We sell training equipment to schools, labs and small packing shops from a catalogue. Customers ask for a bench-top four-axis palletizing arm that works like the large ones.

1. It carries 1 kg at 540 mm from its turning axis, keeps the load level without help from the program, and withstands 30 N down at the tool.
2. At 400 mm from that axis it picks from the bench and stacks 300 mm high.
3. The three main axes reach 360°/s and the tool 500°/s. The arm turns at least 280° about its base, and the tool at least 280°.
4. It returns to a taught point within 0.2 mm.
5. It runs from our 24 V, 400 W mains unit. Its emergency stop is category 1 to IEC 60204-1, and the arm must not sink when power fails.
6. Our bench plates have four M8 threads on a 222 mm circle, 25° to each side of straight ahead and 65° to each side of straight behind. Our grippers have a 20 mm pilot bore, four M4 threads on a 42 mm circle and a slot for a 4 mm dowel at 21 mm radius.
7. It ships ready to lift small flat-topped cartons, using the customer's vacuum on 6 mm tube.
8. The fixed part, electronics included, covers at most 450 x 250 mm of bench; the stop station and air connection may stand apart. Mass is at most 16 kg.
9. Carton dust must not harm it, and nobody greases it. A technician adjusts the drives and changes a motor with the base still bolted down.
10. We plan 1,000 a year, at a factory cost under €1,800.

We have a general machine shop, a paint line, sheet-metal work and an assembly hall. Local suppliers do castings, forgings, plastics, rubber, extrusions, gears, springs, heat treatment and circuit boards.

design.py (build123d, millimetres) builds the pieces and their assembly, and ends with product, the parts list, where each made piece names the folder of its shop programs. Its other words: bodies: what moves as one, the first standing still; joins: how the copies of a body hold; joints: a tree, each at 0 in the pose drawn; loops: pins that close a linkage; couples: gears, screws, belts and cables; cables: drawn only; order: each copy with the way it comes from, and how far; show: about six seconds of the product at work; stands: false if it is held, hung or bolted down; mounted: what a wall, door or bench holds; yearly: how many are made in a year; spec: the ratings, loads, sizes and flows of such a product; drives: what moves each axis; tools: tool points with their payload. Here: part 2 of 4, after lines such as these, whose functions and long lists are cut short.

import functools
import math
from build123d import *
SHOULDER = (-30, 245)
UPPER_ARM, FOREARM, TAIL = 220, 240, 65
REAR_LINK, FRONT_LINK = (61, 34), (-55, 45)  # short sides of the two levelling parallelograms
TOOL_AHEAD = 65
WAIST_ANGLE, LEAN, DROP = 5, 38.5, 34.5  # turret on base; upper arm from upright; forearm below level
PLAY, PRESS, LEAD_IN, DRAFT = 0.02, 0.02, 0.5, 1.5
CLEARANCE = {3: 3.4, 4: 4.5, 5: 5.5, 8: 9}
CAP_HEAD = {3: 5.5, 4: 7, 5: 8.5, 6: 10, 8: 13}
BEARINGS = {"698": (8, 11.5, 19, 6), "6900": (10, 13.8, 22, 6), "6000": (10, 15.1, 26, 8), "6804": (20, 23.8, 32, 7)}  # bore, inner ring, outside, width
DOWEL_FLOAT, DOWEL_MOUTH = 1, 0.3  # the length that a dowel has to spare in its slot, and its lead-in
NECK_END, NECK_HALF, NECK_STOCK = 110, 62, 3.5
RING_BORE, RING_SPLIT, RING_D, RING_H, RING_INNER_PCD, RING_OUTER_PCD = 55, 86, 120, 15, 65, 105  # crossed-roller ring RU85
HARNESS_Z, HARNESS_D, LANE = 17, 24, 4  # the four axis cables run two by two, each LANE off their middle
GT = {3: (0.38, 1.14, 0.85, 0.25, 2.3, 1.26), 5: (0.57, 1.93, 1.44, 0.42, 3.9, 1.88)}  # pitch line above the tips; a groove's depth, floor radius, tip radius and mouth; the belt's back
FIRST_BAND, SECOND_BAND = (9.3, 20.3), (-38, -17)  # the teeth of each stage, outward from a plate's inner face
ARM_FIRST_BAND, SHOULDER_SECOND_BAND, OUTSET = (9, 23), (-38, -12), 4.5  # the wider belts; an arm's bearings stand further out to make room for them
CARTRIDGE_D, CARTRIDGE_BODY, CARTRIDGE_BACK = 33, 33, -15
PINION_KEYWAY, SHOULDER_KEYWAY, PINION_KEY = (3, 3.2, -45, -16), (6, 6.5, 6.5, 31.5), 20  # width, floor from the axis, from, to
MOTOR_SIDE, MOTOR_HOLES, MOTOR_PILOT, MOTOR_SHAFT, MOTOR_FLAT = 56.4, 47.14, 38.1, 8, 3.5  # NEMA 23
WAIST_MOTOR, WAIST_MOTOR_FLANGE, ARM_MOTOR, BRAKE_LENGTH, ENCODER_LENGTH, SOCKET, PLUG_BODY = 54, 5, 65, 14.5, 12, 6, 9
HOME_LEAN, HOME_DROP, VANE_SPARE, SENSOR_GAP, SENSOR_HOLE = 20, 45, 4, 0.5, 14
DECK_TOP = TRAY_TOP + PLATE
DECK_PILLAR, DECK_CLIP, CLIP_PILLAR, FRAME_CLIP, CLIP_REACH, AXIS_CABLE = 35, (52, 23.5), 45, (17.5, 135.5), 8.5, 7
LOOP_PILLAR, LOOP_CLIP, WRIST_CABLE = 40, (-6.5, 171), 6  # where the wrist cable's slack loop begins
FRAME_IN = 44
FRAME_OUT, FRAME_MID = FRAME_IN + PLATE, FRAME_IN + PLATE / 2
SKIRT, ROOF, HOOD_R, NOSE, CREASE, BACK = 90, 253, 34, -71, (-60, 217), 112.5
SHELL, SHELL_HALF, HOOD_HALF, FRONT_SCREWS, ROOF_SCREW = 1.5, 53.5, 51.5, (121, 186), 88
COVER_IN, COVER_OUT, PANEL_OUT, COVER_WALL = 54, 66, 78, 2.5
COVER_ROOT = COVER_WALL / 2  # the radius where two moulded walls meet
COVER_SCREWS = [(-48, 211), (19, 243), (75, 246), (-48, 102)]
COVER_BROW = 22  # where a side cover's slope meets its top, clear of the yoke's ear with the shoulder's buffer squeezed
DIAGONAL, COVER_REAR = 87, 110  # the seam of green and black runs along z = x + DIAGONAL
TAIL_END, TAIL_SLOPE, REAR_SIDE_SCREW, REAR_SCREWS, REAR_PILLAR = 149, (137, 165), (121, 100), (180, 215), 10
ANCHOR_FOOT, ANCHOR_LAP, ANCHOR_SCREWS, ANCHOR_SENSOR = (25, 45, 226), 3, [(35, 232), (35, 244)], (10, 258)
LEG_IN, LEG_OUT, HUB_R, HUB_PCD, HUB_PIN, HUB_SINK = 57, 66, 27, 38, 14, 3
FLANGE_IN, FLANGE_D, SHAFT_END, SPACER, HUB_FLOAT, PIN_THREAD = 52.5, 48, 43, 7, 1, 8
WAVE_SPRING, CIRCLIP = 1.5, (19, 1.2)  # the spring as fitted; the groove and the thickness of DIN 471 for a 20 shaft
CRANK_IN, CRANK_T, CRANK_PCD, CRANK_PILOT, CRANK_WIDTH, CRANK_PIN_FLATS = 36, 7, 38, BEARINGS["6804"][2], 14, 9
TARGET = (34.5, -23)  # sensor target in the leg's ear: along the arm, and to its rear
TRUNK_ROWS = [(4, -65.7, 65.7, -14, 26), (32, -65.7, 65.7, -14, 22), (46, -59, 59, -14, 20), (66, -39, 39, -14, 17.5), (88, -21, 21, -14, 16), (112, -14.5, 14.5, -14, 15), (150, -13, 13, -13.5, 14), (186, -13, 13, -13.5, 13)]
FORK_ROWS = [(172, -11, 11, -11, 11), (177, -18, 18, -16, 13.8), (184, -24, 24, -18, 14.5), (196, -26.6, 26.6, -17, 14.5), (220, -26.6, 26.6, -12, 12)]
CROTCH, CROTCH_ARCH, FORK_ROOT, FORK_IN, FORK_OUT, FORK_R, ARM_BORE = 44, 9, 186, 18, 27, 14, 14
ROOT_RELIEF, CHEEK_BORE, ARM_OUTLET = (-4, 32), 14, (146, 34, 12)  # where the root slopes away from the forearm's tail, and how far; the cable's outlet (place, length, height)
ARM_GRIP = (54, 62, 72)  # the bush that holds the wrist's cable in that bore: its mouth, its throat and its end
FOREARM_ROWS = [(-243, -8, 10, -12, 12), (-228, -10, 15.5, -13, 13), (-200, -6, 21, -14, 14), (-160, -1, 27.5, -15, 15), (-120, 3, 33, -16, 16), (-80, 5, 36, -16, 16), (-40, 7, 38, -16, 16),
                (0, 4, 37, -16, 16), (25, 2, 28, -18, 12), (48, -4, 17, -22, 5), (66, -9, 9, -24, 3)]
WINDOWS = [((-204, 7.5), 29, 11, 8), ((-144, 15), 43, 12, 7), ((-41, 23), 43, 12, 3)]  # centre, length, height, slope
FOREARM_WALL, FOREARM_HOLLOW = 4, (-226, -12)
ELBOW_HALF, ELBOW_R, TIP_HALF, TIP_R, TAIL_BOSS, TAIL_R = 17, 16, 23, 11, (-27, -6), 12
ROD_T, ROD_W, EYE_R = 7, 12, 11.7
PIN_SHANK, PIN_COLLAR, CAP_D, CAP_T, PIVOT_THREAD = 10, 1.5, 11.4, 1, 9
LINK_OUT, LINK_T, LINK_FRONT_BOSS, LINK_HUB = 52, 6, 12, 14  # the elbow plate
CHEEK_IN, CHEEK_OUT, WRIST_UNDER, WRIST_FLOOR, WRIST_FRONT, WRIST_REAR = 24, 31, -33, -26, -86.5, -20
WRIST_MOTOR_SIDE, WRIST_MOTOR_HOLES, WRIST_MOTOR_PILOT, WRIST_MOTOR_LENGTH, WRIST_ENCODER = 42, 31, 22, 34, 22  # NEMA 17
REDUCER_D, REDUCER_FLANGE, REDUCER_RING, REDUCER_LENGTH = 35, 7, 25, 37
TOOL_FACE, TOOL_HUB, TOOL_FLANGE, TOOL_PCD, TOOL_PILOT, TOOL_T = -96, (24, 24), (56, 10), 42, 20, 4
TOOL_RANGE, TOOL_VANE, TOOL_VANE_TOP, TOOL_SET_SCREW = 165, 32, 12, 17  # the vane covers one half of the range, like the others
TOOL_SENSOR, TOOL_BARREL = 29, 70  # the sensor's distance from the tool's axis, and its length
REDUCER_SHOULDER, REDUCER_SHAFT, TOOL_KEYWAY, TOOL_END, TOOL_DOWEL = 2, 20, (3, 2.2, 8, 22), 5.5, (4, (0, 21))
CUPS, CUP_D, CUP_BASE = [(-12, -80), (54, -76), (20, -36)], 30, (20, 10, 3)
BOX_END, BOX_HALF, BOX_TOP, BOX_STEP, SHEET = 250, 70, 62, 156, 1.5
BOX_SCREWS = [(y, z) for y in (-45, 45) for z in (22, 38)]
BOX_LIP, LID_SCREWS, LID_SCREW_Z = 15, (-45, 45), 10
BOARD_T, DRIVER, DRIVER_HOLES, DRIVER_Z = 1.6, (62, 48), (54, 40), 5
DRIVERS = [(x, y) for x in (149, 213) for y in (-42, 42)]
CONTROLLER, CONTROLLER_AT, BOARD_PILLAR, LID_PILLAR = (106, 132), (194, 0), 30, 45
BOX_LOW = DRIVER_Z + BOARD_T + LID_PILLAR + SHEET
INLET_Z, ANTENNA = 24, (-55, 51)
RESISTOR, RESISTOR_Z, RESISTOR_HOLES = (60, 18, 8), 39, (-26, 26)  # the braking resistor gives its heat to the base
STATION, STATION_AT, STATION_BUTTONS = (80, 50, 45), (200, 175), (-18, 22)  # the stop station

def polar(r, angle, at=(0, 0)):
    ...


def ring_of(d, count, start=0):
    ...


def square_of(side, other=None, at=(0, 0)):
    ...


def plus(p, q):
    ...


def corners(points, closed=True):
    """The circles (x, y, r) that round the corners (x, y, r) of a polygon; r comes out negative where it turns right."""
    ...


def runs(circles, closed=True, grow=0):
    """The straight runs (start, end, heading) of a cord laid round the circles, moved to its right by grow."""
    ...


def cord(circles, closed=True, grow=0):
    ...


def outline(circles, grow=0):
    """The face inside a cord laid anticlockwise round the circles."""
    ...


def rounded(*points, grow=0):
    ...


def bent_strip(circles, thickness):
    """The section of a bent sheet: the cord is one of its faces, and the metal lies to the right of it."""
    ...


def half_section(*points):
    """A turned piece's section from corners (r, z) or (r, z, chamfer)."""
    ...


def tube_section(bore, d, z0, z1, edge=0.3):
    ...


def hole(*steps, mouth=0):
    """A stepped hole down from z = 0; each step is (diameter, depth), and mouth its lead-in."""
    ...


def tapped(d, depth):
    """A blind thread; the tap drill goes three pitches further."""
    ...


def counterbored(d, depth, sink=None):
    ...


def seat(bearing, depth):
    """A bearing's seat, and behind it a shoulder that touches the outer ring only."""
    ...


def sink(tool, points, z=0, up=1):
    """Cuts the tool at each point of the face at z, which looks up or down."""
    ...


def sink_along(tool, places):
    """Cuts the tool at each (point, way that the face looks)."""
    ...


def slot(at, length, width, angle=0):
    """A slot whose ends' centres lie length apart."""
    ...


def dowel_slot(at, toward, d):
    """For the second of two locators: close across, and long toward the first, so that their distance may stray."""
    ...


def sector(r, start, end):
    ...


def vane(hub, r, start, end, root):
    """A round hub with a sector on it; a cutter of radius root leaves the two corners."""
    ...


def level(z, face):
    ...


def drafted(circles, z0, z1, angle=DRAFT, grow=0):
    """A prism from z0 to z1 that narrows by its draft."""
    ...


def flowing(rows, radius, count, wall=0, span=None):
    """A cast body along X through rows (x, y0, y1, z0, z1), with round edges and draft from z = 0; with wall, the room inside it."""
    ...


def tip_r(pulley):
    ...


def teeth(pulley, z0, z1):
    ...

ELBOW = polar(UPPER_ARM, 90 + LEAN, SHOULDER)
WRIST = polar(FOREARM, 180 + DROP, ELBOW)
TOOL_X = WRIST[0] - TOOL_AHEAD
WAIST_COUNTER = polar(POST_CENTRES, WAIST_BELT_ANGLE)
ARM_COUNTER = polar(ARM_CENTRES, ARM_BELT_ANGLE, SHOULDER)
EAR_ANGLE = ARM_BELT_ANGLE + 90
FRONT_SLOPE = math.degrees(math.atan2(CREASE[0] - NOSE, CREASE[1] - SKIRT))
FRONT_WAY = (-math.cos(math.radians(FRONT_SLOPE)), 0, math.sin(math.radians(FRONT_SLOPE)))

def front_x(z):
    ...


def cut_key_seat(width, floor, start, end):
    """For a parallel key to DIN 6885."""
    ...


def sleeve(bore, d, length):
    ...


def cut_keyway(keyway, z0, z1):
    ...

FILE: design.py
# ---- Upper arm: X along it, Y across, Z to its front; the mould parts at z = 0
def side_pad(circles, side, inner, outer):
    """A cheek between two faces, each (distance from the middle, whether it has draft)."""
    (near, near_draft), (far, far_draft), lean = inner, outer, 30 * math.tan(math.radians(DRAFT))
    bulge = [(far + far_draft * lean, 0), (far, 30), (near, 30), (near - near_draft * lean, 0), (near, -30), (far, -30)]
    with BuildPart() as pad:
        extrude(Plane.XZ * outline(circles), far + 2, dir=(0, side, 0))
        extrude(Plane.YZ * rounded(*[(side * y, z) for y, z in bulge]), 300, both=True, mode=Mode.INTERSECT)
    return pad.part


LEG = [(0, 0, HUB_R), (TARGET[0], TARGET[1] + 1, 6.5), (TARGET[0] + 1, 0, 6.5), (30, 14, 6)]
HUB_SEAT = [(0, 0, FLANGE_D / 2 + 0.5), (4, 0, FLANGE_D / 2 - 3)]
CHEEK = [(UPPER_ARM, 0, FORK_R), (UPPER_ARM - 16, 0, FORK_R - 2)]


@functools.cache
def upper_arm_body(stock=0):
    with BuildPart() as arm:
        add(flowing(TRUNK_ROWS, 5, 23))
        add(flowing(FORK_ROWS, 8, 15))
        half, gap = LEG_IN + 1, FORK_IN + 1
        crotch = corners([(-40, -half, 2), (CROTCH, -half, 16), (CROTCH, -CROTCH_ARCH, 4), (CROTCH + 2 * CROTCH_ARCH, 0, 5), (CROTCH, CROTCH_ARCH, 4), (CROTCH, half, 16), (-40, half, 2)])
        notch = corners([(FORK_ROOT, -gap, 5), (260, -gap, 2), (260, gap, 2), (FORK_ROOT, gap, 5)])
        add([drafted(opening, 0, way, -DRAFT, -0.5) for opening in (crotch, notch) for way in (-30, 30)], mode=Mode.SUBTRACT)
        below, back = ROOT_RELIEF
        relief = corners([(FORK_ROOT - back, -gap, 5), (260, -gap, 2), (260, gap, 2), (FORK_ROOT - back, gap, 5)])
        add(Solid.make_loft([level(below, outline(notch, -0.6)).outer_wire(), level(-30, outline(relief, 0)).outer_wire()], True), mode=Mode.SUBTRACT)
        for side in (-1, 1):
            add(side_pad(LEG, side, (LEG_IN + 2, True), (LEG_OUT + stock, stock > 0)))
            add(side_pad(HUB_SEAT, side, (LEG_IN - stock, stock > 0), (LEG_IN + 5, False)))
            add(side_pad(CHEEK, side, (FORK_IN - stock, stock > 0), (FORK_OUT + stock, stock > 0)))
    return arm.part


def make_upper_arm():
    with BuildPart() as arm:
        add(upper_arm_body())
        for side in (-1, 1):
            out, face = (0, side, 0), side * LEG_OUT
            sink_along(hole((25, 0.8)), [((0, face, 0), out)])
            sink_along(hole((HUB_PIN, 10), mouth=LEAD_IN), [((0, face - 0.8 * side, 0), out)])
            sink_along(hole((CHEEK_BORE, FORK_OUT), mouth=LEAD_IN), [((UPPER_ARM, side * FORK_OUT, 0), out)])
            sink_along(counterbored(4, 10, HUB_SINK), [((x, face, z), out) for x, z in ring_of(HUB_PCD, 6)])
        sink_along(hole((8, 3), (4, 10)), [((TARGET[0], -LEG_OUT, TARGET[1]), (0, -1, 0))])
        sink_along(hole((4, FORK_R)), [((UPPER_ARM + FORK_R, (FORK_IN + FORK_OUT) / 2, 0), (1, 0, 0))])  # locks the elbow's shaft
        at, length, height = ARM_OUTLET
        extrude(Plane.XZ * slot((at, 0), length - height, height), 20, dir=(0, 1, 0), mode=Mode.SUBTRACT)
        sink_along(hole((ARM_BORE, FORK_ROOT - CROTCH + 4)), [((FORK_ROOT + 2, 0, 0), (1, 0, 0))])  # cable way
    return arm.part


# ---- Forearm: X toward its tail, Z to the left; the mould parts at z = 0
def boss(at, r, z0, z1):
    lean = math.tan(math.radians(DRAFT))
    return Solid.revolve(half_section((0, z0), (r + lean * z0, z0), (r, 0), (r - lean * z1, z1), (0, z1)), 360, Axis.Z).moved(Pos(*at))


def forearm_windows(reach):
    return [drafted([(*polar(k * (length - height) / 2, slope, at), height / 2) for k in (-1, 1)], 0, way * reach, 2, 0.5) for at, length, height, slope in WINDOWS for way in (-1, 1)]


@functools.cache
def forearm_room():
    return flowing(FOREARM_ROWS, 8, 16, FOREARM_WALL, FOREARM_HOLLOW)


@functools.cache
def forearm_body(stock=0):
    with BuildPart() as arm:
        add(flowing(FOREARM_ROWS, 8, 24))
        web = [(-88, 10, 3), (-58, -76, -80), (0, 2, 12), (12, 10, 6), (-30, 18, 3)]
        for way in (-1, 1):
            add(drafted(web, 0, way * 12, 4))
        add(boss((0, 0), ELBOW_R, -ELBOW_HALF - stock, ELBOW_HALF + stock))
        add(boss((-FOREARM, 0), TIP_R, -TIP_HALF - stock, TIP_HALF + stock))
        add(boss((TAIL, 0), TAIL_R, TAIL_BOSS[0] - stock, 1))
    return arm.part


def make_forearm():
    with BuildPart() as arm:
        add(forearm_body())
        add([forearm_room(), *forearm_windows(20)], mode=Mode.SUBTRACT)
        sink(hole((2 * TAIL_R + 6, 20)), [(TAIL, 0)], TAIL_BOSS[1] + 20)
        sink(seat("6900", 2 * ELBOW_HALF), [(0, 0)], ELBOW_HALF)
        sink(seat("6900", 7), [(0, 0)], -ELBOW_HALF, -1)
        sink(hole((8, 2 * TIP_HALF), mouth=LEAD_IN), [(-FOREARM, 0)], -TIP_HALF, -1)
        sink(hole((PIN_SHANK, TAIL_BOSS[1] - TAIL_BOSS[0]), mouth=0.3), [(TAIL, 0)], TAIL_BOSS[0], -1)
    return arm.part


# ---- Rods and pivots
def rod(length):
    """z = 0 is the face into which both bearings are pressed."""
    with BuildPart() as bar:
        with BuildSketch() as sketch:
            Rectangle(length, ROD_W, align=(Align.MIN, Align.CENTER))
            with Locations((0, 0), (length, 0)):
                Circle(EYE_R)
            fillet([v for v in sketch.vertices() if abs(v.Y) > 1], 12)
        extrude(amount=-ROD_T)
        chamfer(bar.edges().group_by(Axis.Z)[0] + bar.edges().group_by(Axis.Z)[-1], 1)
        sink(seat("698", ROD_T), [(0, 0), (length, 0)])
    return bar.part


def make_rear_rod():
    return rod(UPPER_ARM)


def make_front_rod():
    return rod(FOREARM)


def make_elbow_plate():
    """The open triangle that links both levelling rods; z = 0 is its outer face."""
    eyes = [((0, 0), 13.5, LINK_HUB), (REAR_LINK, 11, LINK_T), (FRONT_LINK, 11, LINK_FRONT_BOSS)]
    with BuildPart() as plate:
        with BuildSketch() as sketch:
            add(outline([(*at, 4) for at, _, _ in eyes]))
            add(outline(corners([(1.5, 3.5, 55), (REAR_LINK[0] - 15, REAR_LINK[1] - 3, 2.6), (FRONT_LINK[0] + 13, FRONT_LINK[1] - 5.5, 2.6)])), mode=Mode.SUBTRACT)
            for at, r, _ in eyes:
                with Locations(at):
                    Circle(r)
            notches = [v for v in sketch.face().outer_wire().vertices() if sum(e.geom_type == GeomType.LINE and e.distance_to(v) < 1e-4 for e in sketch.edges())]
            fillet(notches, 9)
        extrude(amount=-LINK_T)
        for at, r, depth in eyes[::2]:
            with Locations(at):
                Cylinder(r, depth, align=(Align.CENTER, Align.CENTER, Align.MAX))
        sink(seat("698", LINK_HUB), [(0, 0)])
        sink(seat("698", 7), [(0, 0)], -LINK_HUB, -1)
        sink(hole((PIN_SHANK, LINK_FRONT_BOSS), mouth=0.3), [REAR_LINK, FRONT_LINK])
    return plate.part


def pin(shank):
    """Pressed into its link up to the collar, which is z = 0; the rod's bearing sits on the journal."""
    with BuildPart() as stud:
        r, journal, top = (PIN_SHANK + 2 * PRESS) / 2, (8 - PLAY / 2) / 2, PIN_COLLAR + 5.9
        revolve(half_section((0, -shank), (r, -shank, LEAD_IN), (r, 0), (CAP_D / 2, 0), (CAP_D / 2, PIN_COLLAR), (journal, PIN_COLLAR), (journal, top, 0.3), (0, top)), Axis.Z)
        sink(tapped(5, PIVOT_THREAD) if shank > LINK_T else hole((5, top + shank)), [(0, 0)], top)
    return stud.part


def make_rod_pin():
    return pin(LINK_T)


def make_long_rod_pin():
    return pin(LINK_FRONT_BOSS)


def make_crank_pin():
    """Goes in from behind the crank, whose inner face is z = 0; its flats lie in a slot and hold it while the cap screw draws it tight."""
    with BuildPart() as stud:
        journal, top = (8 - PLAY / 2) / 2, PIN_COLLAR + 5.8
        revolve(half_section((0, -CRANK_T), (6, -CRANK_T, 0.3), (6, 2 - CRANK_T), (journal, 2 - CRANK_T), (journal, top, 0.3), (0, top)), Axis.Z)
        with Locations((0, 0, -CRANK_T)):
            Box(14, CRANK_PIN_FLATS, 20, align=(Align.CENTER, Align.CENTER, Align.MIN), mode=Mode.INTERSECT)
        sink(hole((5, top + CRANK_T)), [(0, 0)], top)
    return stud.part


def make_cap_washer():
    return make_ring(5.3, CAP_D, CAP_T)


def make_elbow_shaft():
    """Its step passes through the right cheek and the spacer's nose through the left, so that the forearm enters the fork with 1 to spare each side."""
    with BuildPart() as shaft:
        r, step, journal, end = (10 - PLAY) / 2, (CHEEK_BORE - PLAY) / 2, (8 - PLAY / 2) / 2, LINK_OUT - 0.2
        revolve(half_section((0, -FORK_OUT - 3), (8.5, -FORK_OUT - 3, 1), (8.5, -FORK_OUT), (step, -FORK_OUT), (step, -ELBOW_HALF, LEAD_IN), (r, -ELBOW_HALF), (r, FORK_OUT - 0.5, LEAD_IN), (journal, FORK_OUT - 0.5),
                             (journal, end, 0.3), (0, end)), Axis.Z)
        sink(tapped(5, PIVOT_THREAD), [(0, 0)], end)
    return shaft.part


def make_elbow_sleeve():
    return sleeve(10.1, 13.5, 2 * ELBOW_HALF - 12)


def make_elbow_spacer():
    with BuildPart() as spacer:
        nose, collar, end = (CHEEK_BORE - PLAY) / 2, FORK_OUT + 0.3, LINK_OUT - LINK_HUB
        revolve(half_section((5, ELBOW_HALF, 0.3), (nose, ELBOW_HALF, LEAD_IN), (nose, collar), (9, collar), (9, end - 1, LEAD_IN), (CAP_D / 2, end - 1), (CAP_D / 2, end), (4.05, end, 0.2), (4.05, FORK_OUT), (5, FORK_OUT)), Axis.Z)
    return spacer.part


def make_wrist_shaft():
    with BuildPart() as shaft:
        end = CHEEK_OUT - 0.2
        revolve(tube_section(0, 8 - PLAY, -end, end), Axis.Z)
        sink(tapped(5, PIVOT_THREAD), [(0, 0)], end)
        sink(tapped(5, PIVOT_THREAD), [(0, 0)], -end, -1)
    return shaft.part


# ---- Wrist: the origin is the wrist pivot, and the axes are the robot's
def wrist_cheek(tall):
    heel = [(WRIST_FRONT, WRIST_FLOOR, 0), (WRIST_FRONT, WRIST_UNDER, 0), (WRIST_REAR, WRIST_UNDER + 4, 4), (0, 0, EYE_R)]
    if tall:
        return heel + [(-22, 17, -11), (*FRONT_LINK, 9), (WRIST_FRONT - 2.5, WRIST_FLOOR + 16.5, -16)]
    return heel + [(-44, WRIST_FLOOR + 12, -12)]


def make_wrist_bracket():
    with BuildPart() as bracket:
        extrude(Plane.XZ * outline(wrist_cheek(False)), CHEEK_OUT, both=True)
        with Locations((0, 0, WRIST_FLOOR)):
            Box(200, 2 * CHEEK_IN, 100, align=(Align.CENTER, Align.CENTER, Align.MIN), mode=Mode.SUBTRACT)
        extrude(Plane.XZ.offset(CHEEK_IN) * outline(wrist_cheek(True)), CHEEK_OUT - CHEEK_IN)
        for side in (-1, 1):
            sink_along(seat("698", CHEEK_OUT - CHEEK_IN), [((0, side * CHEEK_OUT, 0), (0, side, 0))])
        sink_along(hole((PIN_SHANK, CHEEK_OUT - CHEEK_IN), mouth=0.3), [((FRONT_LINK[0], -CHEEK_OUT, FRONT_LINK[1]), (0, -1, 0))])
        floor = WRIST_FLOOR - WRIST_UNDER
        sink(hole((WRIST_MOTOR_PILOT + 0.1, floor), mouth=LEAD_IN), [(-TOOL_AHEAD, 0)], WRIST_UNDER, -1)
        sink(hole((CLEARANCE[3], floor)), square_of(WRIST_MOTOR_HOLES, at=(-TOOL_AHEAD, 0)), WRIST_UNDER, -1)
        sink(hole((8, floor)), [(TOOL_SENSOR - TOOL_AHEAD, 0)], WRIST_UNDER, -1)
    return bracket.part


def make_tool_hub():
    """z = 0 is the tool face: four M4 on a 42 circle, a 20 pilot and a dowel. It is keyed, and an end screw draws it against the shaft's shoulder."""
    (d, height), (flange, thick), (dowel, dowel_at) = TOOL_HUB, TOOL_FLANGE, TOOL_DOWEL
    with BuildPart() as hub:
        pilot = (TOOL_PILOT - PLAY) / 2
        revolve(half_section((4, TOOL_END), (6.5, TOOL_END), (6.5, -3, LEAD_IN), (pilot, -3, LEAD_IN), (pilot, 0), (flange / 2, 0, LEAD_IN), (flange / 2, thick + 0.5), (TOOL_VANE, thick + 0.5),
                             (TOOL_VANE, TOOL_VANE_TOP), (d / 2, TOOL_VANE_TOP), (d / 2, height, 1), (4, height, 0.3)), Axis.Z)
        with BuildSketch(Plane.XY.offset(thick)):
            Circle(TOOL_VANE + 1)
            add(vane(d / 2 + 0.5, TOOL_VANE + 2, 0, TOOL_RANGE + 10, 4.5), mode=Mode.SUBTRACT)
        extrude(amount=TOOL_VANE_TOP - thick, mode=Mode.SUBTRACT)
        cut_keyway(TOOL_KEYWAY, TOOL_END, height)
        sink(counterbored(4, TOOL_VANE_TOP, TOOL_VANE_TOP - thick + 4.2), ring_of(TOOL_PCD, 4, 45), TOOL_VANE_TOP)
        sink(hole((dowel - PRESS, TOOL_VANE_TOP)), [dowel_at], TOOL_VANE_TOP)
        sink_along(hole((4, d / 2)), [((0, -d / 2, TOOL_SET_SCREW), (0, -1, 0))])
    return hub.part


def make_tool_plate():
    with BuildPart() as plate:
        with BuildSketch():
            add(rounded((-24, 28, 10), (-24, -106, 2), (62, -106, 2), (62, -62, 2), (28, -62, 8), (28, 28, 10)))
            Circle(TOOL_PILOT / 2, mode=Mode.SUBTRACT)
            add(rounded((0, -98, 2), (14, -98, 2), (14, -58, 2), (0, -58, 2)), mode=Mode.SUBTRACT)
            for at, length, angle in ((CUPS[0], 30, 90), ((CUPS[1][0] - 14, CUPS[1][1]), 28, 0), ((CUPS[1][0] - 14, CUPS[1][1] - 16), 28, 0), (CUPS[2], 16, 90)):
                add(slot(at, length, CLEARANCE[5], angle), mode=Mode.SUBTRACT)
        extrude(amount=-TOOL_T)
        sink(hole((4, TOOL_T)), ring_of(TOOL_PCD, 4, 45))
        extrude(dowel_slot(TOOL_DOWEL[1], (0, 0), TOOL_DOWEL[0]), -TOOL_T, mode=Mode.SUBTRACT)
        chamfer(plate.edges(Select.LAST).group_by(Axis.Z)[-1], DOWEL_MOUTH)
    return plate.part


# ---- Covers
def shell_cord():
    """The centre shell's outer face, from the skirt over the hood to the back."""
    blend = (SHOULDER[0] + math.sqrt((HOOD_R + 5) ** 2 - (ROOF + 5 - SHOULDER[1]) ** 2) + 1.5, ROOF + 5, 5)
    return [(NOSE, SKIRT, 0), (*polar(3, 180 - FRONT_SLOPE, CREASE), 3), (*SHOULDER, -HOOD_R), blend, (BACK - 0.3, ROOF, 0)]


CRANK_SLOT = (27.5, SHELL_HALF + 1, 138, 72)  # across, then from an angle on the hood to an x on the roof
SCREW_NOTCH = (24, 27, 42)  # in that slot, for the crank pin's screw: y, then from x to x
CABLE_SLOT = (6, 38, 162)  # half width, and its angles on the hood
ANCHOR_NOTCH = (-SHELL_HALF, -FRAME_IN, ANCHOR_FOOT[0] - 4, ANCHOR_FOOT[1] + 2)
HOOD_FOOT = 208  # from this z up, the edges stand back from the levelling rod and the hubs
SENSOR_LEAD, LEAD_HOLE = (26, -18), 7  # the anchor's sensor's lead goes down through the roof here


def hood_sector(start, end, y0, y1, beyond=()):
    points = [SHOULDER, *beyond, *[polar(2 * HOOD_R, start + (end - start) * k / 4, SHOULDER) for k in range(5)]]
    return Solid.extrude(Plane.XZ.offset(-y0) * rounded(*points), (0, y1 - y0, 0))


def make_centre_shell():
    with BuildPart() as shell:
        extrude(Plane.XZ * bent_strip(shell_cord(), SHELL), SHELL_HALF, both=True)
        y0, y1, angle, x = CRANK_SLOT
        add(hood_sector(45, angle, y0, y1, [(x, SHOULDER[1]), (x, ROOF + 10)]), mode=Mode.SUBTRACT)
        y, x0, x1 = SCREW_NOTCH
        extrude(level(ROOF, rounded((x0, y, 2), (x1, y, 2), (x1, y1), (x0, y1))), -SHELL, mode=Mode.SUBTRACT)
        half, start, end = CABLE_SLOT
        add(hood_sector(start, end, -half, half), mode=Mode.SUBTRACT)
        y0, y1, x0, x1 = ANCHOR_NOTCH
        extrude(level(ROOF, rounded((x0, y0), (x1, y0), (x1, y1, 2), (x0, y1, 2))), -SHELL, mode=Mode.SUBTRACT)
        foot = (front_x(HOOD_FOOT), HOOD_FOOT)
        hood = rounded(polar(-20, -FRONT_SLOPE, foot), polar(20, -FRONT_SLOPE, foot), (x0 + 2, SHOULDER[1]), (x0 + 2, 300), (-90, 300))
        for side in (-1, 1):
            extrude(Plane.XZ.offset(-side * HOOD_HALF) * hood, 5, dir=(0, side, 0), mode=Mode.SUBTRACT)
        sink(hole((LEAD_HOLE, SHELL)), [SENSOR_LEAD], ROOF)
        sink(hole((CLEARANCE[3], SHELL)), [(ROOF_SCREW, side * FRAME_MID) for side in (-1, 1)], ROOF)
        sink_along(hole((CLEARANCE[3], SHELL)), [(front_screw(z, side), FRONT_WAY) for z in FRONT_SCREWS for side in (-1, 1)])
    return shell.part


def make_slot_trim():
    """Lines the hood's cable slot and laps over its edge."""
    half, start, end = CABLE_SLOT
    with BuildPart() as trim:
        for inner, outer, over, spare in ((HOOD_R - SHELL, HOOD_R, 0, 0), (HOOD_R, HOOD_R + 0.8, 1.5, 2)):
            band = sector(outer, start - spare, end + spare).cut(Face(Wire.make_circle(inner)))
            extrude(Plane.XZ * Pos(*SHOULDER) * band, half + over, both=True)
        add(hood_sector(start + 2, end - 2, 1 - half, half - 1), mode=Mode.SUBTRACT)
    return trim.part


def front_screw(z, side):
    inner = Vector(front_x(z) + SHELL / math.cos(math.radians(FRONT_SLOPE)), side * FRAME_MID, z)
    return inner + Vector(FRONT_WAY) * SHELL


def cover_bodies():
    """A side cover's outside, its room, its screw bosses and their wells. X and Y are the arm's x and z; the rim is z = 0."""
    high, panel, w, foot = COVER_OUT - COVER_IN, PANEL_OUT - COVER_IN, COVER_WALL, FRAME_OUT - COVER_IN
    edge = corners([(NOSE, SKIRT, 6), (SKIRT - DIAGONAL, SKIRT, 8), (COVER_REAR, COVER_REAR + DIAGONAL, 8), (COVER_REAR, ROOF, 6), (COVER_BROW, ROOF, 12), (-19, 216.5, 22), (front_x(216.5), 216.5, 6)])
    low = corners([(-63, 97, 8), (5, 97, 8), (104, 196, 8), (104, 246, 8), (-57, 183, 10)])
    top = corners([(-55, 104, 6), (9, 104, 6), (99, 194, 6), (99, 228, 6), (-50, 168, 8)])
    solids = []
    for wall in (0, w):
        with BuildPart() as body:
            add(drafted(edge, 0, high - wall, 2, -wall))
            fillet(body.edges().group_by(Axis.Z)[-1], 3 - wall)
            loft([level(high - wall, outline(low, -wall / 2)), level(panel - wall, outline(top, -wall / 2))], ruled=True)
            fillet(body.edges(Select.LAST).group_by(Axis.Z)[0], COVER_ROOT + wall / 2)
            fillet(body.edges().group_by(Axis.Z)[-1], 3.5 - wall)
        solids.append(body.part)
    bosses = [Solid.make_cone(4.7, 5.1, panel - foot, Plane((x, y, foot), (0, 1, 0))) for x, y in COVER_SCREWS]
    wells = [Solid.revolve(half_section((0, foot), (1.7, foot), (1.75, foot + 2), (3.05, foot + 2), (3.4, panel), (0, panel)), 360, Axis.Z).moved(Pos(x, y)) for x, y in COVER_SCREWS]
    return (*solids, bosses, wells)


def make_left_cover():
    outside, room, bosses, wells = cover_bodies()
    with BuildPart() as cover:
        add(outside)
        add(room.cut(*bosses), mode=Mode.SUBTRACT)
        add([post.split(Plane.XY.offset(1), Keep.BOTTOM) for post in bosses])
        add(wells, mode=Mode.SUBTRACT)
    return cover.part


def make_right_cover():
    with BuildPart() as cover:
        add(mirror(make_left_cover(), Plane.XY, mode=Mode.PRIVATE))
    return cover.part


REAR_DRAFT, LIP_LEAN = 0.6, 3  # the mould's halves shut along the lips' edges


def rear_cover_body(wall):
    """The rear cover's outside, or with wall its room, drawn on forward to x = -10. It leaves the mould along x."""
    lean, rear, (low, high) = math.tan(math.radians(REAR_DRAFT)), BACK + COVER_WALL, TAIL_SLOPE
    half = [FRAME_OUT + REAR_PILLAR + COVER_WALL - wall + (REAR_SIDE_SCREW[0] - x) * lean for x in (-10, 160)]
    with BuildPart() as body:
        back = corners([(TAIL_END, SKIRT - 20, 0), (TAIL_END, low, 10), (rear, high, 8), (rear, ROOF + 20, 0)], False)
        edges = cord(back, False, -wall)
        extrude(Plane.XZ * Face(Wire(edges + list(Wire.make_polygon([edges[-1] @ 1, (-10, ROOF + 20), (-10, SKIRT - 20), edges[0] @ 0], close=False).edges()))), 70, both=True)
        extrude(rounded((-10, -half[0]), (160, -half[1]), (160, half[1]), (-10, half[0])), 300, mode=Mode.INTERSECT)
        fillet([e for e in body.edges() if min((e @ 0).X, (e @ 1).X) > 100 and min(abs((e @ 0).Y), abs((e @ 0.5).Y)) > 55], 4.5 - wall)
        extrude(Plane.XZ * rounded((-10, SKIRT), (160, SKIRT + 170 * lean), (160, ROOF - 60 * lean), (-10, ROOF + 110 * lean)), 70, both=True, mode=Mode.INTERSECT)
    return body.part


def lip_edge(x):
    return FRAME_OUT + 0.5 + (TAIL_END - x) * math.tan(math.radians(LIP_LEAN))


def rear_cover_lip(side):
    """Turns in along the skirt toward the frame, and stiffens the cover's long side"""
    lean, ends = math.tan(math.radians(REAR_DRAFT)), []
    for x in (-10, 160):
        y, z = lip_edge(x), SKIRT + COVER_WALL + (x + 10) * lean
        ends.append(Wire.make_polygon([(x, side * y, z), (x, side * 70, z), (x, side * 70, SKIRT - 5), (x, side * y, SKIRT - 5)]))
    return Solid.make_loft(ends, True)


def before_seam():
    """All that lies ahead of the rear cover's edge, which runs 0.3 behind the side covers and is blunt at its foot."""
    tip, seam, slant = SKIRT - DIAGONAL + 3, COVER_REAR + 0.3, DIAGONAL - 0.4
    return Solid.extrude(Plane.XZ.offset(100) * rounded((-40, 0), (tip, 0), (tip, tip + slant), (seam, seam + slant), (seam, 300), (-40, 300)), (0, 200, 0))


def rear_cover_shell():
    """The rear cover as moulded, before its side holes are drilled."""
    with BuildPart() as room:
        add(rear_cover_body(COVER_WALL))
        add([rear_cover_lip(side) for side in (-1, 1)], mode=Mode.SUBTRACT)
        ledges = [f for f in room.faces() if f.normal_at().Z < -0.99 and abs(f.center().Y) > FRAME_OUT]
        fillet([e for f in ledges for e in f.edges() if e.center().X > 0 and abs(e.center().Y) > lip_edge(e.center().X) + 1], COVER_ROOT)
    with BuildPart() as cover:
        add(rear_cover_body(0))
        add([room.part, before_seam()], mode=Mode.SUBTRACT)
        sink_along(hole((CLEARANCE[3], 6)), [((BACK + 4, side * FRAME_MID, z), (1, 0, 0)) for z in REAR_SCREWS for side in (-1, 1)])
    return cover.part

def make_rear_cover():
    with BuildPart() as cover:
        add(rear_cover_shell())
        sink_along(hole((CLEARANCE[3], 6)), [((REAR_SIDE_SCREW[0], side * COVER_OUT, REAR_SIDE_SCREW[1]), (0, side, 0)) for side in (-1, 1)])
    return cover.part


# ---- Rear box
def driver_holes():
    return [p for at in DRIVERS for p in square_of(*DRIVER_HOLES, at)]


CONTROLLER_POSTS = [(x, y) for x, y in driver_holes() if x > DRIVERS[2][0] - DRIVER[0] / 2 and abs(y) > DRIVERS[1][1]] + square_of(*DRIVER_HOLES, DRIVERS[0])[3:]
LID_POSTS = [(x, y) for x, y in driver_holes() if x < DRIVERS[0][0] and abs(y) > DRIVERS[1][1]]
BOX_INNER = BOX_HALF - SHEET - 0.3
BOX_VENTS = [(x, 48) for x in range(172, 240, 8)]
PORTS = [(-36, 17, 15), (2, 50, 13.5), (44, 27, 13.5)]  # Ethernet, inputs and outputs, stop station: y, width, height
BUS_PORTS, INLET_PLUG, RESISTOR_PLUG, RADIO = (-24, 24, -40, 40), -7, 8, (-4, -45)  # on the controller
AXIS_PLUG, BUS_PLUG, PEG_IN = 7.5, -15, 4.65  # sockets along a driver's inner edge, and their pegs from it
BRIDGES = [(1, 2), (18, 2)]  # a driver's two H-bridges
PORT_Z = DRIVER_Z + 2 * BOARD_T + BOARD_PILLAR


def box_side():
    return [(NECK_END, 2 * SHEET), (BOX_END, 2 * SHEET), (BOX_END, BOX_TOP), (BOX_STEP + BOX_TOP - BOX_LOW, BOX_TOP), (BOX_STEP, BOX_LOW), (NECK_END, BOX_LOW)]


def make_box_tray():
    start, end = NECK_END + 2 * SHEET, BOX_END - 3 * SHEET
    with BuildPart() as tray:
        across = corners([(BOX_HALF, 2 * SHEET + 1, 0), (BOX_HALF, 0, 2 * SHEET), (-BOX_HALF, 0, 2 * SHEET), (-BOX_HALF, 2 * SHEET + 1, 0)], False)
        extrude(Plane.YZ.offset(start + SHEET) * bent_strip(across, SHEET), end - start - 2 * SHEET, dir=(1, 0, 0))
        along = corners([(BOX_END - SHEET, BOX_LIP, 0), (BOX_END - SHEET, 0, 2 * SHEET), (NECK_END, 0, 2 * SHEET), (NECK_END, BOX_LOW - SHEET - 0.3, 0)], False)
        extrude(Plane.XZ * bent_strip(along, SHEET), BOX_HALF - 3 * SHEET, both=True)
        for y in (BOX_HALF - SHEET, -BOX_HALF):
            extrude(Plane.XZ.offset(-y) * rounded(*box_side()), SHEET, dir=(0, 1, 0))
        sink(hole((4.2, SHEET)), driver_holes(), SHEET)
        sink_along(hole((CLEARANCE[4], SHEET)), [((NECK_END, y, z), (-1, 0, 0)) for y, z in BOX_SCREWS])
        sink_along(hole((CLEARANCE[3], SHEET)), [((NECK_END, y, RESISTOR_Z), (-1, 0, 0)) for y in RESISTOR_HOLES])
        sink_along(hole((HARNESS_D - 2, SHEET)), [((NECK_END, 0, HARNESS_Z), (-1, 0, 0))])
        sink_along(hole((4.2, SHEET)), [((BOX_END - SHEET, y, LID_SCREW_Z), (1, 0, 0)) for y in LID_SCREWS])
        with BuildSketch(Plane.XZ.offset(-BOX_HALF)):
            for at in BOX_VENTS:
                add(slot(at, 12, 3, 90))
        extrude(amount=SHEET, mode=Mode.SUBTRACT)
    return tray.part


def lid_cord():
    """The lid's outer face, from its front edge over the step and down the back."""
    return corners([(NECK_END, BOX_LOW, 0), (BOX_STEP, BOX_LOW, SHEET), (BOX_STEP + BOX_TOP - BOX_LOW, BOX_TOP, 2 * SHEET), (BOX_END, BOX_TOP, 2 * SHEET), (BOX_END, 1, 0)], False)


def lid_openings():
    """Faces (y, z) that are cut from the lid's back."""
    round_ones = [((0, INLET_Z), 12.2), (ANTENNA, 6.5), *[((y, LID_SCREW_Z), CLEARANCE[3]) for y in LID_SCREWS]]
    ports = [rounded((y - w / 2, PORT_Z - 0.5, 1), (y + w / 2, PORT_Z - 0.5, 1), (y + w / 2, PORT_Z + h - 0.5, 1), (y - w / 2, PORT_Z + h - 0.5, 1)) for y, w, h in PORTS]
    return [Face(Wire.make_circle(d / 2, Plane(at))) for at, d in round_ones] + ports + [slot((side * y, 26), 9, 3, 90) for y in range(20, 61, 8) for side in (-1, 1)]


def make_box_lid():
    with BuildPart() as lid:
        extrude(Plane.XZ * bent_strip(lid_cord(), SHEET), BOX_INNER, both=True)
        extrude([Plane.YZ.offset(BOX_END) * face for face in lid_openings()], SHEET, dir=(-1, 0, 0), mode=Mode.SUBTRACT)
        sink(hole((CLEARANCE[3], SHEET)), LID_POSTS, BOX_LOW)
    return lid.part


def board(size, holes, pegs):
    with BuildPart() as laminate:
        with BuildSketch():
            Rectangle(*size)
        extrude(amount=BOARD_T)
        sink(hole((3.2, BOARD_T)), holes, BOARD_T)
        sink(hole((3, BOARD_T)), pegs, BOARD_T)
    return laminate.part


def make_driver_board():
    return board(DRIVER, square_of(*DRIVER_HOLES), [(x, DRIVER[1] / 2 - PEG_IN) for x in (BUS_PLUG, AXIS_PLUG - 8.35, AXIS_PLUG + 8.35)])


CONTROLLER_HOLES = [(x - CONTROLLER_AT[0], y) for x, y in CONTROLLER_POSTS]


def make_controller_board():
    return board(CONTROLLER, CONTROLLER_HOLES, [(PEG_IN - CONTROLLER[0] / 2, y) for y in BUS_PORTS] + [(CONTROLLER[0] / 2 - 10.75, PORTS[0][0] + k * 5.7) for k in (-1, 1)])


# ---- Bought parts, to their catalogue sizes
def socket(size, top, depth):
    extrude(level(top, Face(Wire.make_polygon(ring_of(size / math.cos(math.pi / 6), 6)))), depth, dir=(0, 0, -1), mode=Mode.SUBTRACT)


def hexagon(flats, z0, z1):
    extrude(level(z0, Face(Wire.make_polygon(ring_of(flats / math.cos(math.pi / 6), 6)))), z1 - z0, dir=(0, 0, 1))


def disc(d, z0, z1, mode=Mode.ADD):
    with Locations((0, 0, z0)):
        Cylinder(d / 2, z1 - z0, align=(Align.CENTER, Align.CENTER, Align.MIN), mode=mode)


def block(x0, x1, y0, y1, z0, z1, mode=Mode.ADD):
    with Locations((x0, y0, z0)):
        Box(x1 - x0, y1 - y0, z1 - z0, align=Align.MIN, mode=mode)


@functools.cache
def make_screw(standard, d, length):
    heads = {"ISO4762": [(d / 2, 0), (CAP_HEAD[d] / 2, 0), (CAP_HEAD[d] / 2, d, d / 10), (0, d)], "ISO7380": [(d / 2, 0), (0.95 * d, 0), (0.95 * d, 0.1 * d), (0.4 * d, 0.55 * d), (0, 0.55 * d)],
             "ISO10642": [(d / 2, -0.62 * d), (1.12 * d, 0), (0, 0)], "ISO4026": [(d / 2, 0), (0, 0)]}[standard]
    with BuildPart() as screw:
        revolve(half_section((0, -length), (d / 2, -length, d / 10), *heads), Axis.Z)
        socket(0.6 * d, heads[-1][1], d / 2)
    return screw.part


@functools.cache
def make_ring(bore, d, height):
    """A washer, a shim or one ring of a ball bearing."""
    with BuildPart() as ring:
        disc(d, 0, height)
        disc(bore, 0, height, Mode.SUBTRACT)
    return ring.part


def make_bearing(number):
    bore, split_d, d, width = BEARINGS[number]
    return make_ring(bore, split_d, width), make_ring(split_d + 0.1, d, width)


def make_dowel(d, length):
    with BuildPart() as dowel:
        revolve(tube_section(0, d, 0, length, d / 10), Axis.Z)
    return dowel.part


def make_key(size, length, round_ends=True):
    with BuildPart() as key:
        if round_ends:
            extrude(Plane.YZ * slot((0, length / 2), length - size, size, 90), size)
        else:
            block(0, size, -size / 2, size / 2, 0, length)
    return key.part


def make_waist_ring(inner):
    with BuildPart() as ring:
        if inner:
            revolve(tube_section(RING_BORE, RING_SPLIT - 0.1, 0, RING_H, 0.6), Axis.Z)
            sink(hole((5, RING_H)), ring_of(RING_INNER_PCD, 8, 22.5), RING_H)
        else:
            revolve(tube_section(RING_SPLIT, RING_D - PLAY, 0, RING_H, 0.6), Axis.Z)
            sink(counterbored(5, RING_H, 5.4), ring_of(RING_OUTER_PCD, 8, 22.5), RING_H)
    return ring.part


def motor_section(side, corner):
    return Face(Wire.make_polygon([plus(polar(side / 2, a), polar(k * (side / 2 - corner), a + 90)) for a in range(0, 360, 90) for k in (-1, 1)]))


def make_stator(length, flange, holes):
    """A 57 mm stepper: its face is z = 0, its shaft points up and its socket looks toward -x."""
    with BuildPart() as case:
        extrude(motor_section(MOTOR_SIDE, 9), length, dir=(0, 0, -1))
        sink(hole((8.5, length)), square_of(MOTOR_HOLES))
        extrude(motor_section(MOTOR_SIDE, 2), flange, dir=(0, 0, -1))
        disc(MOTOR_PILOT, 0, 1.6)
        block(-MOTOR_SIDE / 2 - SOCKET, -MOTOR_SIDE / 2, -9, 9, 10 - length, 22 - length)
        block(-MOTOR_SIDE / 2 - SOCKET, 4 - MOTOR_SIDE / 2 - SOCKET, -7.5, 7.5, 11.5 - length, 20.5 - length, Mode.SUBTRACT)
        disc(35, 11 - length, -11, Mode.SUBTRACT)
        disc(MOTOR_SHAFT + 0.05, -length, 2, Mode.SUBTRACT)
        sink(hole((holes, flange)), square_of(MOTOR_HOLES))
    return case.part


def make_plug(angled):
    """The origin is the mouth of the motor's socket; the cable leaves toward -x, or from an angled plug toward +y."""
    with BuildPart() as plug:
        block(-PLUG_BODY, 0, -9, 9 + 3 * angled, -6, 6)
        block(0, 3.5, -7.5 - PRESS, 7.5 + PRESS, -4.5, 4.5)
    return plug.part


def make_rotor(length, shaft, brake):
    with BuildPart() as rotor:
        end = -length - brake * BRAKE_LENGTH
        disc(MOTOR_SHAFT, end - 7, shaft)
        disc(34, 11.05 - length, -11.05)
        if brake:
            disc(36, -length - 6, -length - 3)
        disc(22, end - 7, end - 6)  # code disc
        block(MOTOR_FLAT, 5, -4, 4, 2.5, shaft, Mode.SUBTRACT)
    return rotor.part


def make_brake():
    with BuildPart() as brake:
        revolve(half_section((4.3, 0), (28, 0), (28, -BRAKE_LENGTH, 1), (4.3, -BRAKE_LENGTH), (4.3, -6.2), (18.5, -6.2), (18.5, -2.8), (4.3, -2.8)), Axis.Z)
    return brake.part


def make_encoder():
    with BuildPart() as encoder:
        revolve(half_section((4.3, 0), (15, 0), (15, -ENCODER_LENGTH, 2), (0, -ENCODER_LENGTH), (0, -9), (12, -9), (12, -4), (4.3, -4)), Axis.Z)
    return encoder.part


MOTOR_HUB = (2.3, FIRST_BAND[0] - 1)


def make_motor_pulley(wheel, band):
    """The flat in its bore carries the torque; the set screw only keeps it in place."""
    with BuildPart() as pulley:
        teeth(wheel, *band)
        disc(20, MOTOR_HUB[0], band[0] - 0.7)
        for z in (band[0] - 0.7, band[1]):
            disc(round(2 * tip_r(wheel) + 2.8), z, z + 0.7)
        disc(MOTOR_SHAFT + PLAY, -50, 50, Mode.SUBTRACT)
        block(MOTOR_FLAT + PLAY, 4.5, -2.2, 2.2, *band)
        sink_along(hole((3, 10)), [((10, 0, sum(MOTOR_HUB) / 2), (1, 0, 0))])
    return pulley.part


def make_pinion(wheel, band, outset):
    """It has one flange, so that the belt slides on from its end; a flange on the far side of the large wheel, or a washer, guides the other edge."""
    with BuildPart() as pinion:
        teeth(wheel, *band)
        disc(round(2 * tip_r(wheel) + 4.6), band[1], band[1] + 1)
        disc(14.5, band[1], CARTRIDGE_BACK + outset)
        disc(10, -50, 50, Mode.SUBTRACT)
        cut_keyway(PINION_KEYWAY, -50, 50)
    return pinion.part


def make_belt(large, small, centres, band):
    """Along X from the large wheel; its teeth are drawn on the free spans only"""
    pitch, (_, depth, crest, edge, mouth, back) = large[0], GT[large[0]]
    wheels = [(0, 0, tip_r(large) + 0.01), (centres, 0, tip_r(small) + 0.01)]
    root = (mouth - edge) / 2
    tooth = outline([(-root, -edge, 0), (root, -edge, 0), (0, depth - crest, crest - 0.05)])
    with BuildPart() as belt:
        with BuildSketch(Plane.XY.offset(band[0] + 0.5)):
            add(outline(wheels, back))
            add(outline(wheels), mode=Mode.SUBTRACT)
            for start, end, heading in runs(wheels):
                places = [polar(k * pitch, heading, start) for k in range(int(math.dist(start, end) / pitch))]
                clear = [at for at in places if all(math.dist(polar(depth - crest, heading + 90, at), wheel[:2]) > wheel[2] + mouth / 2 for wheel in wheels)]
                with Locations(*[Location(at, heading) for at in clear]):
                    add(tooth)
        extrude(amount=band[1] - band[0] - 1)
    return belt.part


def make_circlip():
    groove, thick = CIRCLIP
    with BuildPart() as clip:
        disc(23.6, 0, thick)
        block(9, 13.3, -4.5, 4.5, 0, thick)
        disc(groove, 0, thick, Mode.SUBTRACT)
        block(0, 15, -0.8, 0.8, 0, thick, Mode.SUBTRACT)
        sink(hole((2, thick)), [(11.5, -2.7), (11.5, 2.7)], thick)
    return clip.part


def make_cable_clip(bore):
    """Its tab lies on z = 0; the cable runs along Y, and snaps in from above."""
    with BuildPart() as clip:
        block(-4, CLIP_REACH, -4, 4, 0, 1)
        with BuildSketch(Plane.XZ.offset(-4)):
            with Locations((CLIP_REACH, bore / 2 + 1)):
                Circle(bore / 2 + 1)
                Circle(bore / 2, mode=Mode.SUBTRACT)
                Rectangle(0.6 * bore, bore, align=(Align.CENTER, Align.MIN), mode=Mode.SUBTRACT)
        extrude(amount=8)
        disc(CLEARANCE[3], 0, 1, Mode.SUBTRACT)
    return clip.part


def make_wrist_stator():
    with BuildPart() as case:
        for z0, z1, corner in ((0, 8, 3), (8, WRIST_MOTOR_LENGTH - 8, 5), (WRIST_MOTOR_LENGTH - 8, WRIST_MOTOR_LENGTH, 3)):
            extrude(level(-z0, motor_section(WRIST_MOTOR_SIDE, corner)), z1 - z0, dir=(0, 0, -1))
        disc(WRIST_MOTOR_PILOT, 0, 2)
        disc(26, 8 - WRIST_MOTOR_LENGTH, -8, Mode.SUBTRACT)
        disc(5.05, -WRIST_MOTOR_LENGTH, 2, Mode.SUBTRACT)
        sink(hole((3, 7)), square_of(WRIST_MOTOR_HOLES))
    return case.part


def make_wrist_rotor():
    with BuildPart() as rotor:
        disc(5, -WRIST_MOTOR_LENGTH - 8, 20)
        disc(25, 8.05 - WRIST_MOTOR_LENGTH, -8.05)
        disc(22, -WRIST_MOTOR_LENGTH - 8, -WRIST_MOTOR_LENGTH - 7)  # code disc
        block(2, 3, -3, 3, 5, 20, Mode.SUBTRACT)
    return rotor.part


def make_wrist_encoder():
    with BuildPart() as cap:
        extrude(motor_section(WRIST_MOTOR_SIDE, 4), WRIST_ENCODER, dir=(0, 0, -1))
        chamfer(cap.edges().group_by(Axis.Z)[0], 1)
        block(WRIST_MOTOR_SIDE / 2 - 5, WRIST_MOTOR_SIDE / 2 + 13, -24.5, -16.5, 2 - WRIST_ENCODER, 0)  # socket
        disc(30, 4 - WRIST_ENCODER, 0, Mode.SUBTRACT)
        for x, y in square_of(WRIST_MOTOR_HOLES)[::3]:  # two sunk screw heads
            with Locations((x, y)):
                disc(6.4, -WRIST_ENCODER, 3 - WRIST_ENCODER, Mode.SUBTRACT)
                disc(5.4, 0.6 - WRIST_ENCODER, 3 - WRIST_ENCODER)
                disc(2.4, -WRIST_ENCODER, 2 - WRIST_ENCODER, Mode.SUBTRACT)
    return cap.part


def make_reducer_flange():
    with BuildPart() as flange:
        extrude(rounded(*[(x, y, 3) for x, y in ring_of(WRIST_MOTOR_SIDE * math.sqrt(2), 4, 45)]), REDUCER_FLANGE)
        disc(WRIST_MOTOR_PILOT, -2, 0)
        disc(14, -2, REDUCER_FLANGE, Mode.SUBTRACT)
        sink(hole((6, 3), (CLEARANCE[3], REDUCER_FLANGE)), square_of(WRIST_MOTOR_HOLES), REDUCER_FLANGE)
    return flange.part


def make_reducer_ring():
    with BuildPart() as ring:
        revolve(tube_section(28, REDUCER_D, REDUCER_FLANGE, REDUCER_RING), Axis.Z)
    return ring.part


def make_reducer_cap():
    with BuildPart() as cap:
        revolve(tube_section(10.05, REDUCER_D, REDUCER_RING, REDUCER_LENGTH, LEAD_IN), Axis.Z)
    return cap.part


def make_reducer_sun():
    with BuildPart() as sun:
        disc(9, 0, 16)
        disc(5.02, 0, 13.5, Mode.SUBTRACT)
        block(2.02, 3, -2, 2, 0, 13.5)
    return sun.part


def make_reducer_carrier():
    with BuildPart() as carrier:
        disc(27.5, REDUCER_FLANGE + 0.05, REDUCER_RING - 0.05)
        disc(9.1, REDUCER_FLANGE, 16.05, Mode.SUBTRACT)
        (width, floor, start, end), face = TOOL_KEYWAY, WRIST_UNDER - TOOL_FACE
        disc(10, REDUCER_RING - 1, REDUCER_LENGTH + REDUCER_SHOULDER)
        disc(8 - PLAY, REDUCER_LENGTH, REDUCER_LENGTH + REDUCER_SHAFT)
        cut_key_seat(width, floor, face - end, face - start)
        sink(hole((3, 9)), [(0, 0)], REDUCER_LENGTH + REDUCER_SHAFT)
    return carrier.part


def make_flat_sensor():
    with BuildPart() as sensor:
        block(-SENSOR_HOLE, 6, -4, 4, 0, 8)
        disc(3.2, 0, 8, Mode.SUBTRACT)
    return sensor.part


BARREL = 26


def make_barrel_sensor():
    return make_dowel(5, BARREL)


def make_nut(d, flats, height):
    with BuildPart() as nut:
        hexagon(flats, 0, height)
        disc(d, 0, height, Mode.SUBTRACT)
    return nut.part


def make_pillar(length):
    with BuildPart() as pillar:
        hexagon(5.5, 0, length)
        disc(3, -6, 0)
        sink(hole((3, 7)), [(0, 0)], length)
    return pillar.part


def make_clinch_nut():
    with BuildPart() as nut:
        revolve(half_section((1.5, -0.9), (2.1, -0.9), (2.1, 0), (3.15, 0), (3.15, 1.5), (1.5, 1.5)), Axis.Z)
    return nut.part


def panel_part(*steps):
    """A socket, button or antenna on a panel whose outer face is z = 0, from (diameter, z0, z1)."""
    with BuildPart() as part:
        for step in steps:
            disc(*step)
    return part.part


def make_snap_bush(d, bore):
    """For a hole of d in a sheet from z = 0 to SHEET; its barb springs out behind the sheet."""
    with BuildPart() as bush:
        barb = [(bore / 2, -2), (d / 2 - 0.3, -2), (d / 2 + 0.35, 0), (d / 2, 0)]
        revolve(half_section(*barb, (d / 2, SHEET), (d / 2 + 1.5, SHEET), (d / 2 + 1.5, SHEET + 1.5, 0.5), (bore / 2, SHEET + 1.5, 0.5)), Axis.Z)
        for angle in (0, 90):
            extrude(level(-2, slot((0, 0), 2 * d, 1, angle)), SHEET + 2, dir=(0, 0, 1), mode=Mode.SUBTRACT)
    return bush.part


LANES = [(-LANE, -LANE), (LANE, -LANE), (-LANE, LANE), (LANE, LANE)]  # across and up, for drivers 1 to 4
LANE_CABLES = (WRIST_CABLE, AXIS_CABLE, AXIS_CABLE, AXIS_CABLE)


def make_harness_bush():
    """A grommet for a sheet from z = 0 to SHEET; each of its four holes grips a cable."""
    r = HARNESS_D / 2 - 1
    with BuildPart() as bush:
        revolve(half_section((0, -3), (r - 0.3, -3), (r + 0.8, 0), (r, 0), (r, SHEET), (r + 1.5, SHEET), (r + 1.5, SHEET + 2, 0.5), (0, SHEET + 2)), Axis.Z)
        for at, d in zip(LANES, LANE_CABLES):
            sink(hole((d - 0.2, SHEET + 5), mouth=0.3), [at], SHEET + 2)
    return bush.part


def make_arm_grip():
    """Squeezed into the upper arm's bore, where it holds the wrist's cable; its mouth flares. Z runs along the arm."""
    (mouth, throat, end), r, bore = ARM_GRIP, ARM_BORE / 2 + 0.15, WRIST_CABLE / 2 - 0.1
    with BuildPart() as grip:
        revolve(half_section((5.5, mouth), (r, mouth), (r, end, 1), (bore, end), (bore, throat)), Axis.Z)
    return grip.part


def make_arm_grommet():
    """Lines the outlet on the upper arm's right, in the arm's coordinates."""
    at, length, height = ARM_OUTLET
    with BuildPart() as grommet:
        for grow, y0, y1, mode in ((0, 7, 13.3, Mode.ADD), (1.5, 13.3, 14.3, Mode.ADD), (-1, 7, 14.3, Mode.SUBTRACT)):
            extrude(Plane.XZ.offset(-y0) * slot((at, 0), length - height, height + 2 * grow), y1 - y0, dir=(0, 1, 0), mode=mode)
    return grommet.part


def make_window_grommet(window, face):
    """Lines a window on the forearm's right, whose outer face lies at z = face, in the forearm's coordinates."""
    at, length, height, slope = window
    ends, inner = [(*polar(k * (length - height) / 2, slope, at), height / 2) for k in (-1, 1)], face + 6
    with BuildPart() as grommet:
        add(drafted(ends, inner, face - 1, 2, 0.2))
        for z in (inner, face):
            extrude(level(z, outline(ends, 1)), 1, dir=(0, 0, -1))
        extrude(level(inner, outline(ends, -1)), 7, dir=(0, 0, -1), mode=Mode.SUBTRACT)
    return grommet.part


def make_resistor():
    length, height, thick = RESISTOR
    with BuildPart() as case:
        block(0, 3, -length / 2, length / 2, -height / 2, height / 2)
        block(0, thick, 9 - length / 2, length / 2 - 9, -height / 2, height / 2)
        sink_along(hole((CLEARANCE[3], 3)), [((3, y, 0), (1, 0, 0)) for y in RESISTOR_HOLES])
    return case.part


def make_stop_station():
    length, width, height = STATION
    with BuildPart() as case:
        extrude(rounded(*[(*square_of(length, width)[k], 5) for k in (0, 2, 3, 1)]), height)
        fillet(case.edges().group_by(Axis.Z)[-1], 2)
        block(3 - length / 2, length / 2 - 3, 3 - width / 2, width / 2 - 3, 3, height - 3, Mode.SUBTRACT)
        sink(hole((16, 3)), [(x, 0) for x in STATION_BUTTONS], height)
        sink_along(hole((12, 3)), [((length / 2, 0, 14), (1, 0, 0))])
    return case.part


def make_station_gland():
    with BuildPart() as gland:
        disc(12, -8, 0)
        hexagon(15, 0, 12)
        revolve(half_section((0, 12), (7.5, 12), (7.5, 18, 2), (0, 18)), Axis.Z)
        disc(5, -8, 18, Mode.SUBTRACT)
    return gland.part


def make_thermal_pad():
    (x0, y), (x1, _) = BRIDGES
    with BuildPart() as pad:
        block(x0 - 7, x1 + 7, y - 7, y + 7, SHEET - DRIVER_Z, 0)
    return pad.part


def make_cup_base():
    length, width, thick = CUP_BASE
    with BuildPart() as base:
        extrude(rounded(*[(*square_of(length, width)[k], 1.5) for k in (0, 2, 3, 1)]), thick)
        disc(5.3, 0, thick, Mode.SUBTRACT)
    return base.part


CUP_THREAD = CUP_BASE[2] + TOOL_T + 5


def make_cup_holder():
    with BuildPart() as holder:
        hexagon(9, 0, 10)
        revolve(half_section((1.2, -CUP_THREAD), (2.5, -CUP_THREAD), (2.5, 10), (4, 10), (4, 12.5), (5, 12.5), (5, 14, 0.5), (3, 14), (3, 10), (1.2, 10)), Axis.Z)
        disc(2.4, -CUP_THREAD, 10, Mode.SUBTRACT)
    return holder.part


def make_cup():
    with BuildPart() as cup:
        revolve(half_section((2.5, 0), (4.5, 0), (4.5, -7), (3.5, -8), (3.5, -9), (CUP_D / 2, -13), (CUP_D / 2 - 1.5, -13), (1, -10.5), (1, -6), (2.5, -6)), Axis.Z)
    return cup.part


BRANCH_PORTS, BRANCH_LENGTH = ring_of(12, 3, 120), 28


def make_branch_fitting():
    with BuildPart() as fitting:
        disc(13, -3, 0)
        disc(11, -14, -3)
        loft([level(-10, Face(Wire.make_circle(5.5))), level(-17, Face(Wire.make_circle(9.5)))])
        with Locations(*BRANCH_PORTS):
            with Locations((0, 0, -BRANCH_LENGTH)):
                Cylinder(5, 13, align=(Align.CENTER, Align.CENTER, Align.MIN))
        sink(hole((6.1, 10), (3, 16)), [(0, 0)])
        sink(hole((6.1, 10)), BRANCH_PORTS, -BRANCH_LENGTH, -1)
    return fitting.part


def make_air_inlet():
    with BuildPart() as fitting:
        hexagon(14, 0, 5)
        disc(11, 5, 14)
        disc(6.1, 0, 14, Mode.SUBTRACT)
    return fitting.part


def make_tube_tie():
    """Round the front rod, whose section is y = -6 to 6 and z = -7 to 0, and round the tube beside it."""
    with BuildPart() as tie:
        inside = [(0.5 - ROD_W / 2, 0.5 - ROD_T, 0.5), (ROD_W / 2 - 0.5, 0.5 - ROD_T, 0.5), (ROD_W / 2 - 0.5, -0.5, 0.5), (0, 3.3, 3.3), (0.5 - ROD_W / 2, -0.5, 0.5)]
        extrude(Plane.YZ * outline(inside, 0.8), 1.25, both=True)
        extrude(Plane.YZ * outline(inside), 1.25, both=True, mode=Mode.SUBTRACT)
    return tie.part


# ---- Places of the copies
LEFT, RIGHT = -1, 1
SIDES = (LEFT, RIGHT)


def on_side(p, y, side, turn=0):
    """At the point p of the arm's plane and at y, with Z toward that side and X turned up from +x."""
    x, z = polar(1, turn)
    return Location(Plane((p[0], y, p[1]), (x, 0, z), (0, side, 0)))


def upright(p, z, up=1, turn=0):
    return Location(Plane((*p, z), (*polar(1, turn), 0), (0, 0, up)))


def looking(point, way):
    return Location(Plane(point, z_dir=way))


def up_by(z):
    return Pos(0, 0, z)


def turned_over(z):
    return Pos(0, 0, z) * Rot(180, 0, 0)


def radial(r, z):
    return Pos(r, 0, z) * Rot(0, 90, 0)


BASE = Rot(0, 0, -WAIST_ANGLE)
ARM_WAY = 90 + LEAN
ARM = Location(Plane((SHOULDER[0], 0, SHOULDER[1]), (polar(1, ARM_WAY)[0], 0, polar(1, ARM_WAY)[1]), (polar(1, ARM_WAY + 90)[0], 0, polar(1, ARM_WAY + 90)[1])))
SHAFT, CRANK, FORE = on_side(SHOULDER, 0, LEFT, ARM_WAY), on_side(SHOULDER, 0, RIGHT, DROP), on_side(ELBOW, 0, LEFT, DROP)
WRIST_AXIS, TOOL = on_side(WRIST, 0, LEFT), upright((TOOL_X, 0), WRIST[1] + TOOL_FACE)
WRIST_MOTOR, REDUCER = upright((TOOL_X, 0), WRIST[1] + WRIST_FLOOR, -1), upright((TOOL_X, 0), WRIST[1] + WRIST_UNDER, -1)
COUNTERS = [upright(WAIST_COUNTER, DECK_TOP, -1), on_side(ARM_COUNTER, -FRAME_IN, LEFT), on_side(ARM_COUNTER, FRAME_IN, RIGHT)]  # waist, shoulder, crank
COUNTER_HEADS = [c * up_by(outset) for c, outset in zip(COUNTERS, (0, OUTSET, OUTSET))]
CARTRIDGES = [on_side(ARM_COUNTER, s * FRAME_IN, s, EAR_ANGLE) for s in SIDES]
SLIDE = upright(WAIST_COUNTER, DECK_TOP)
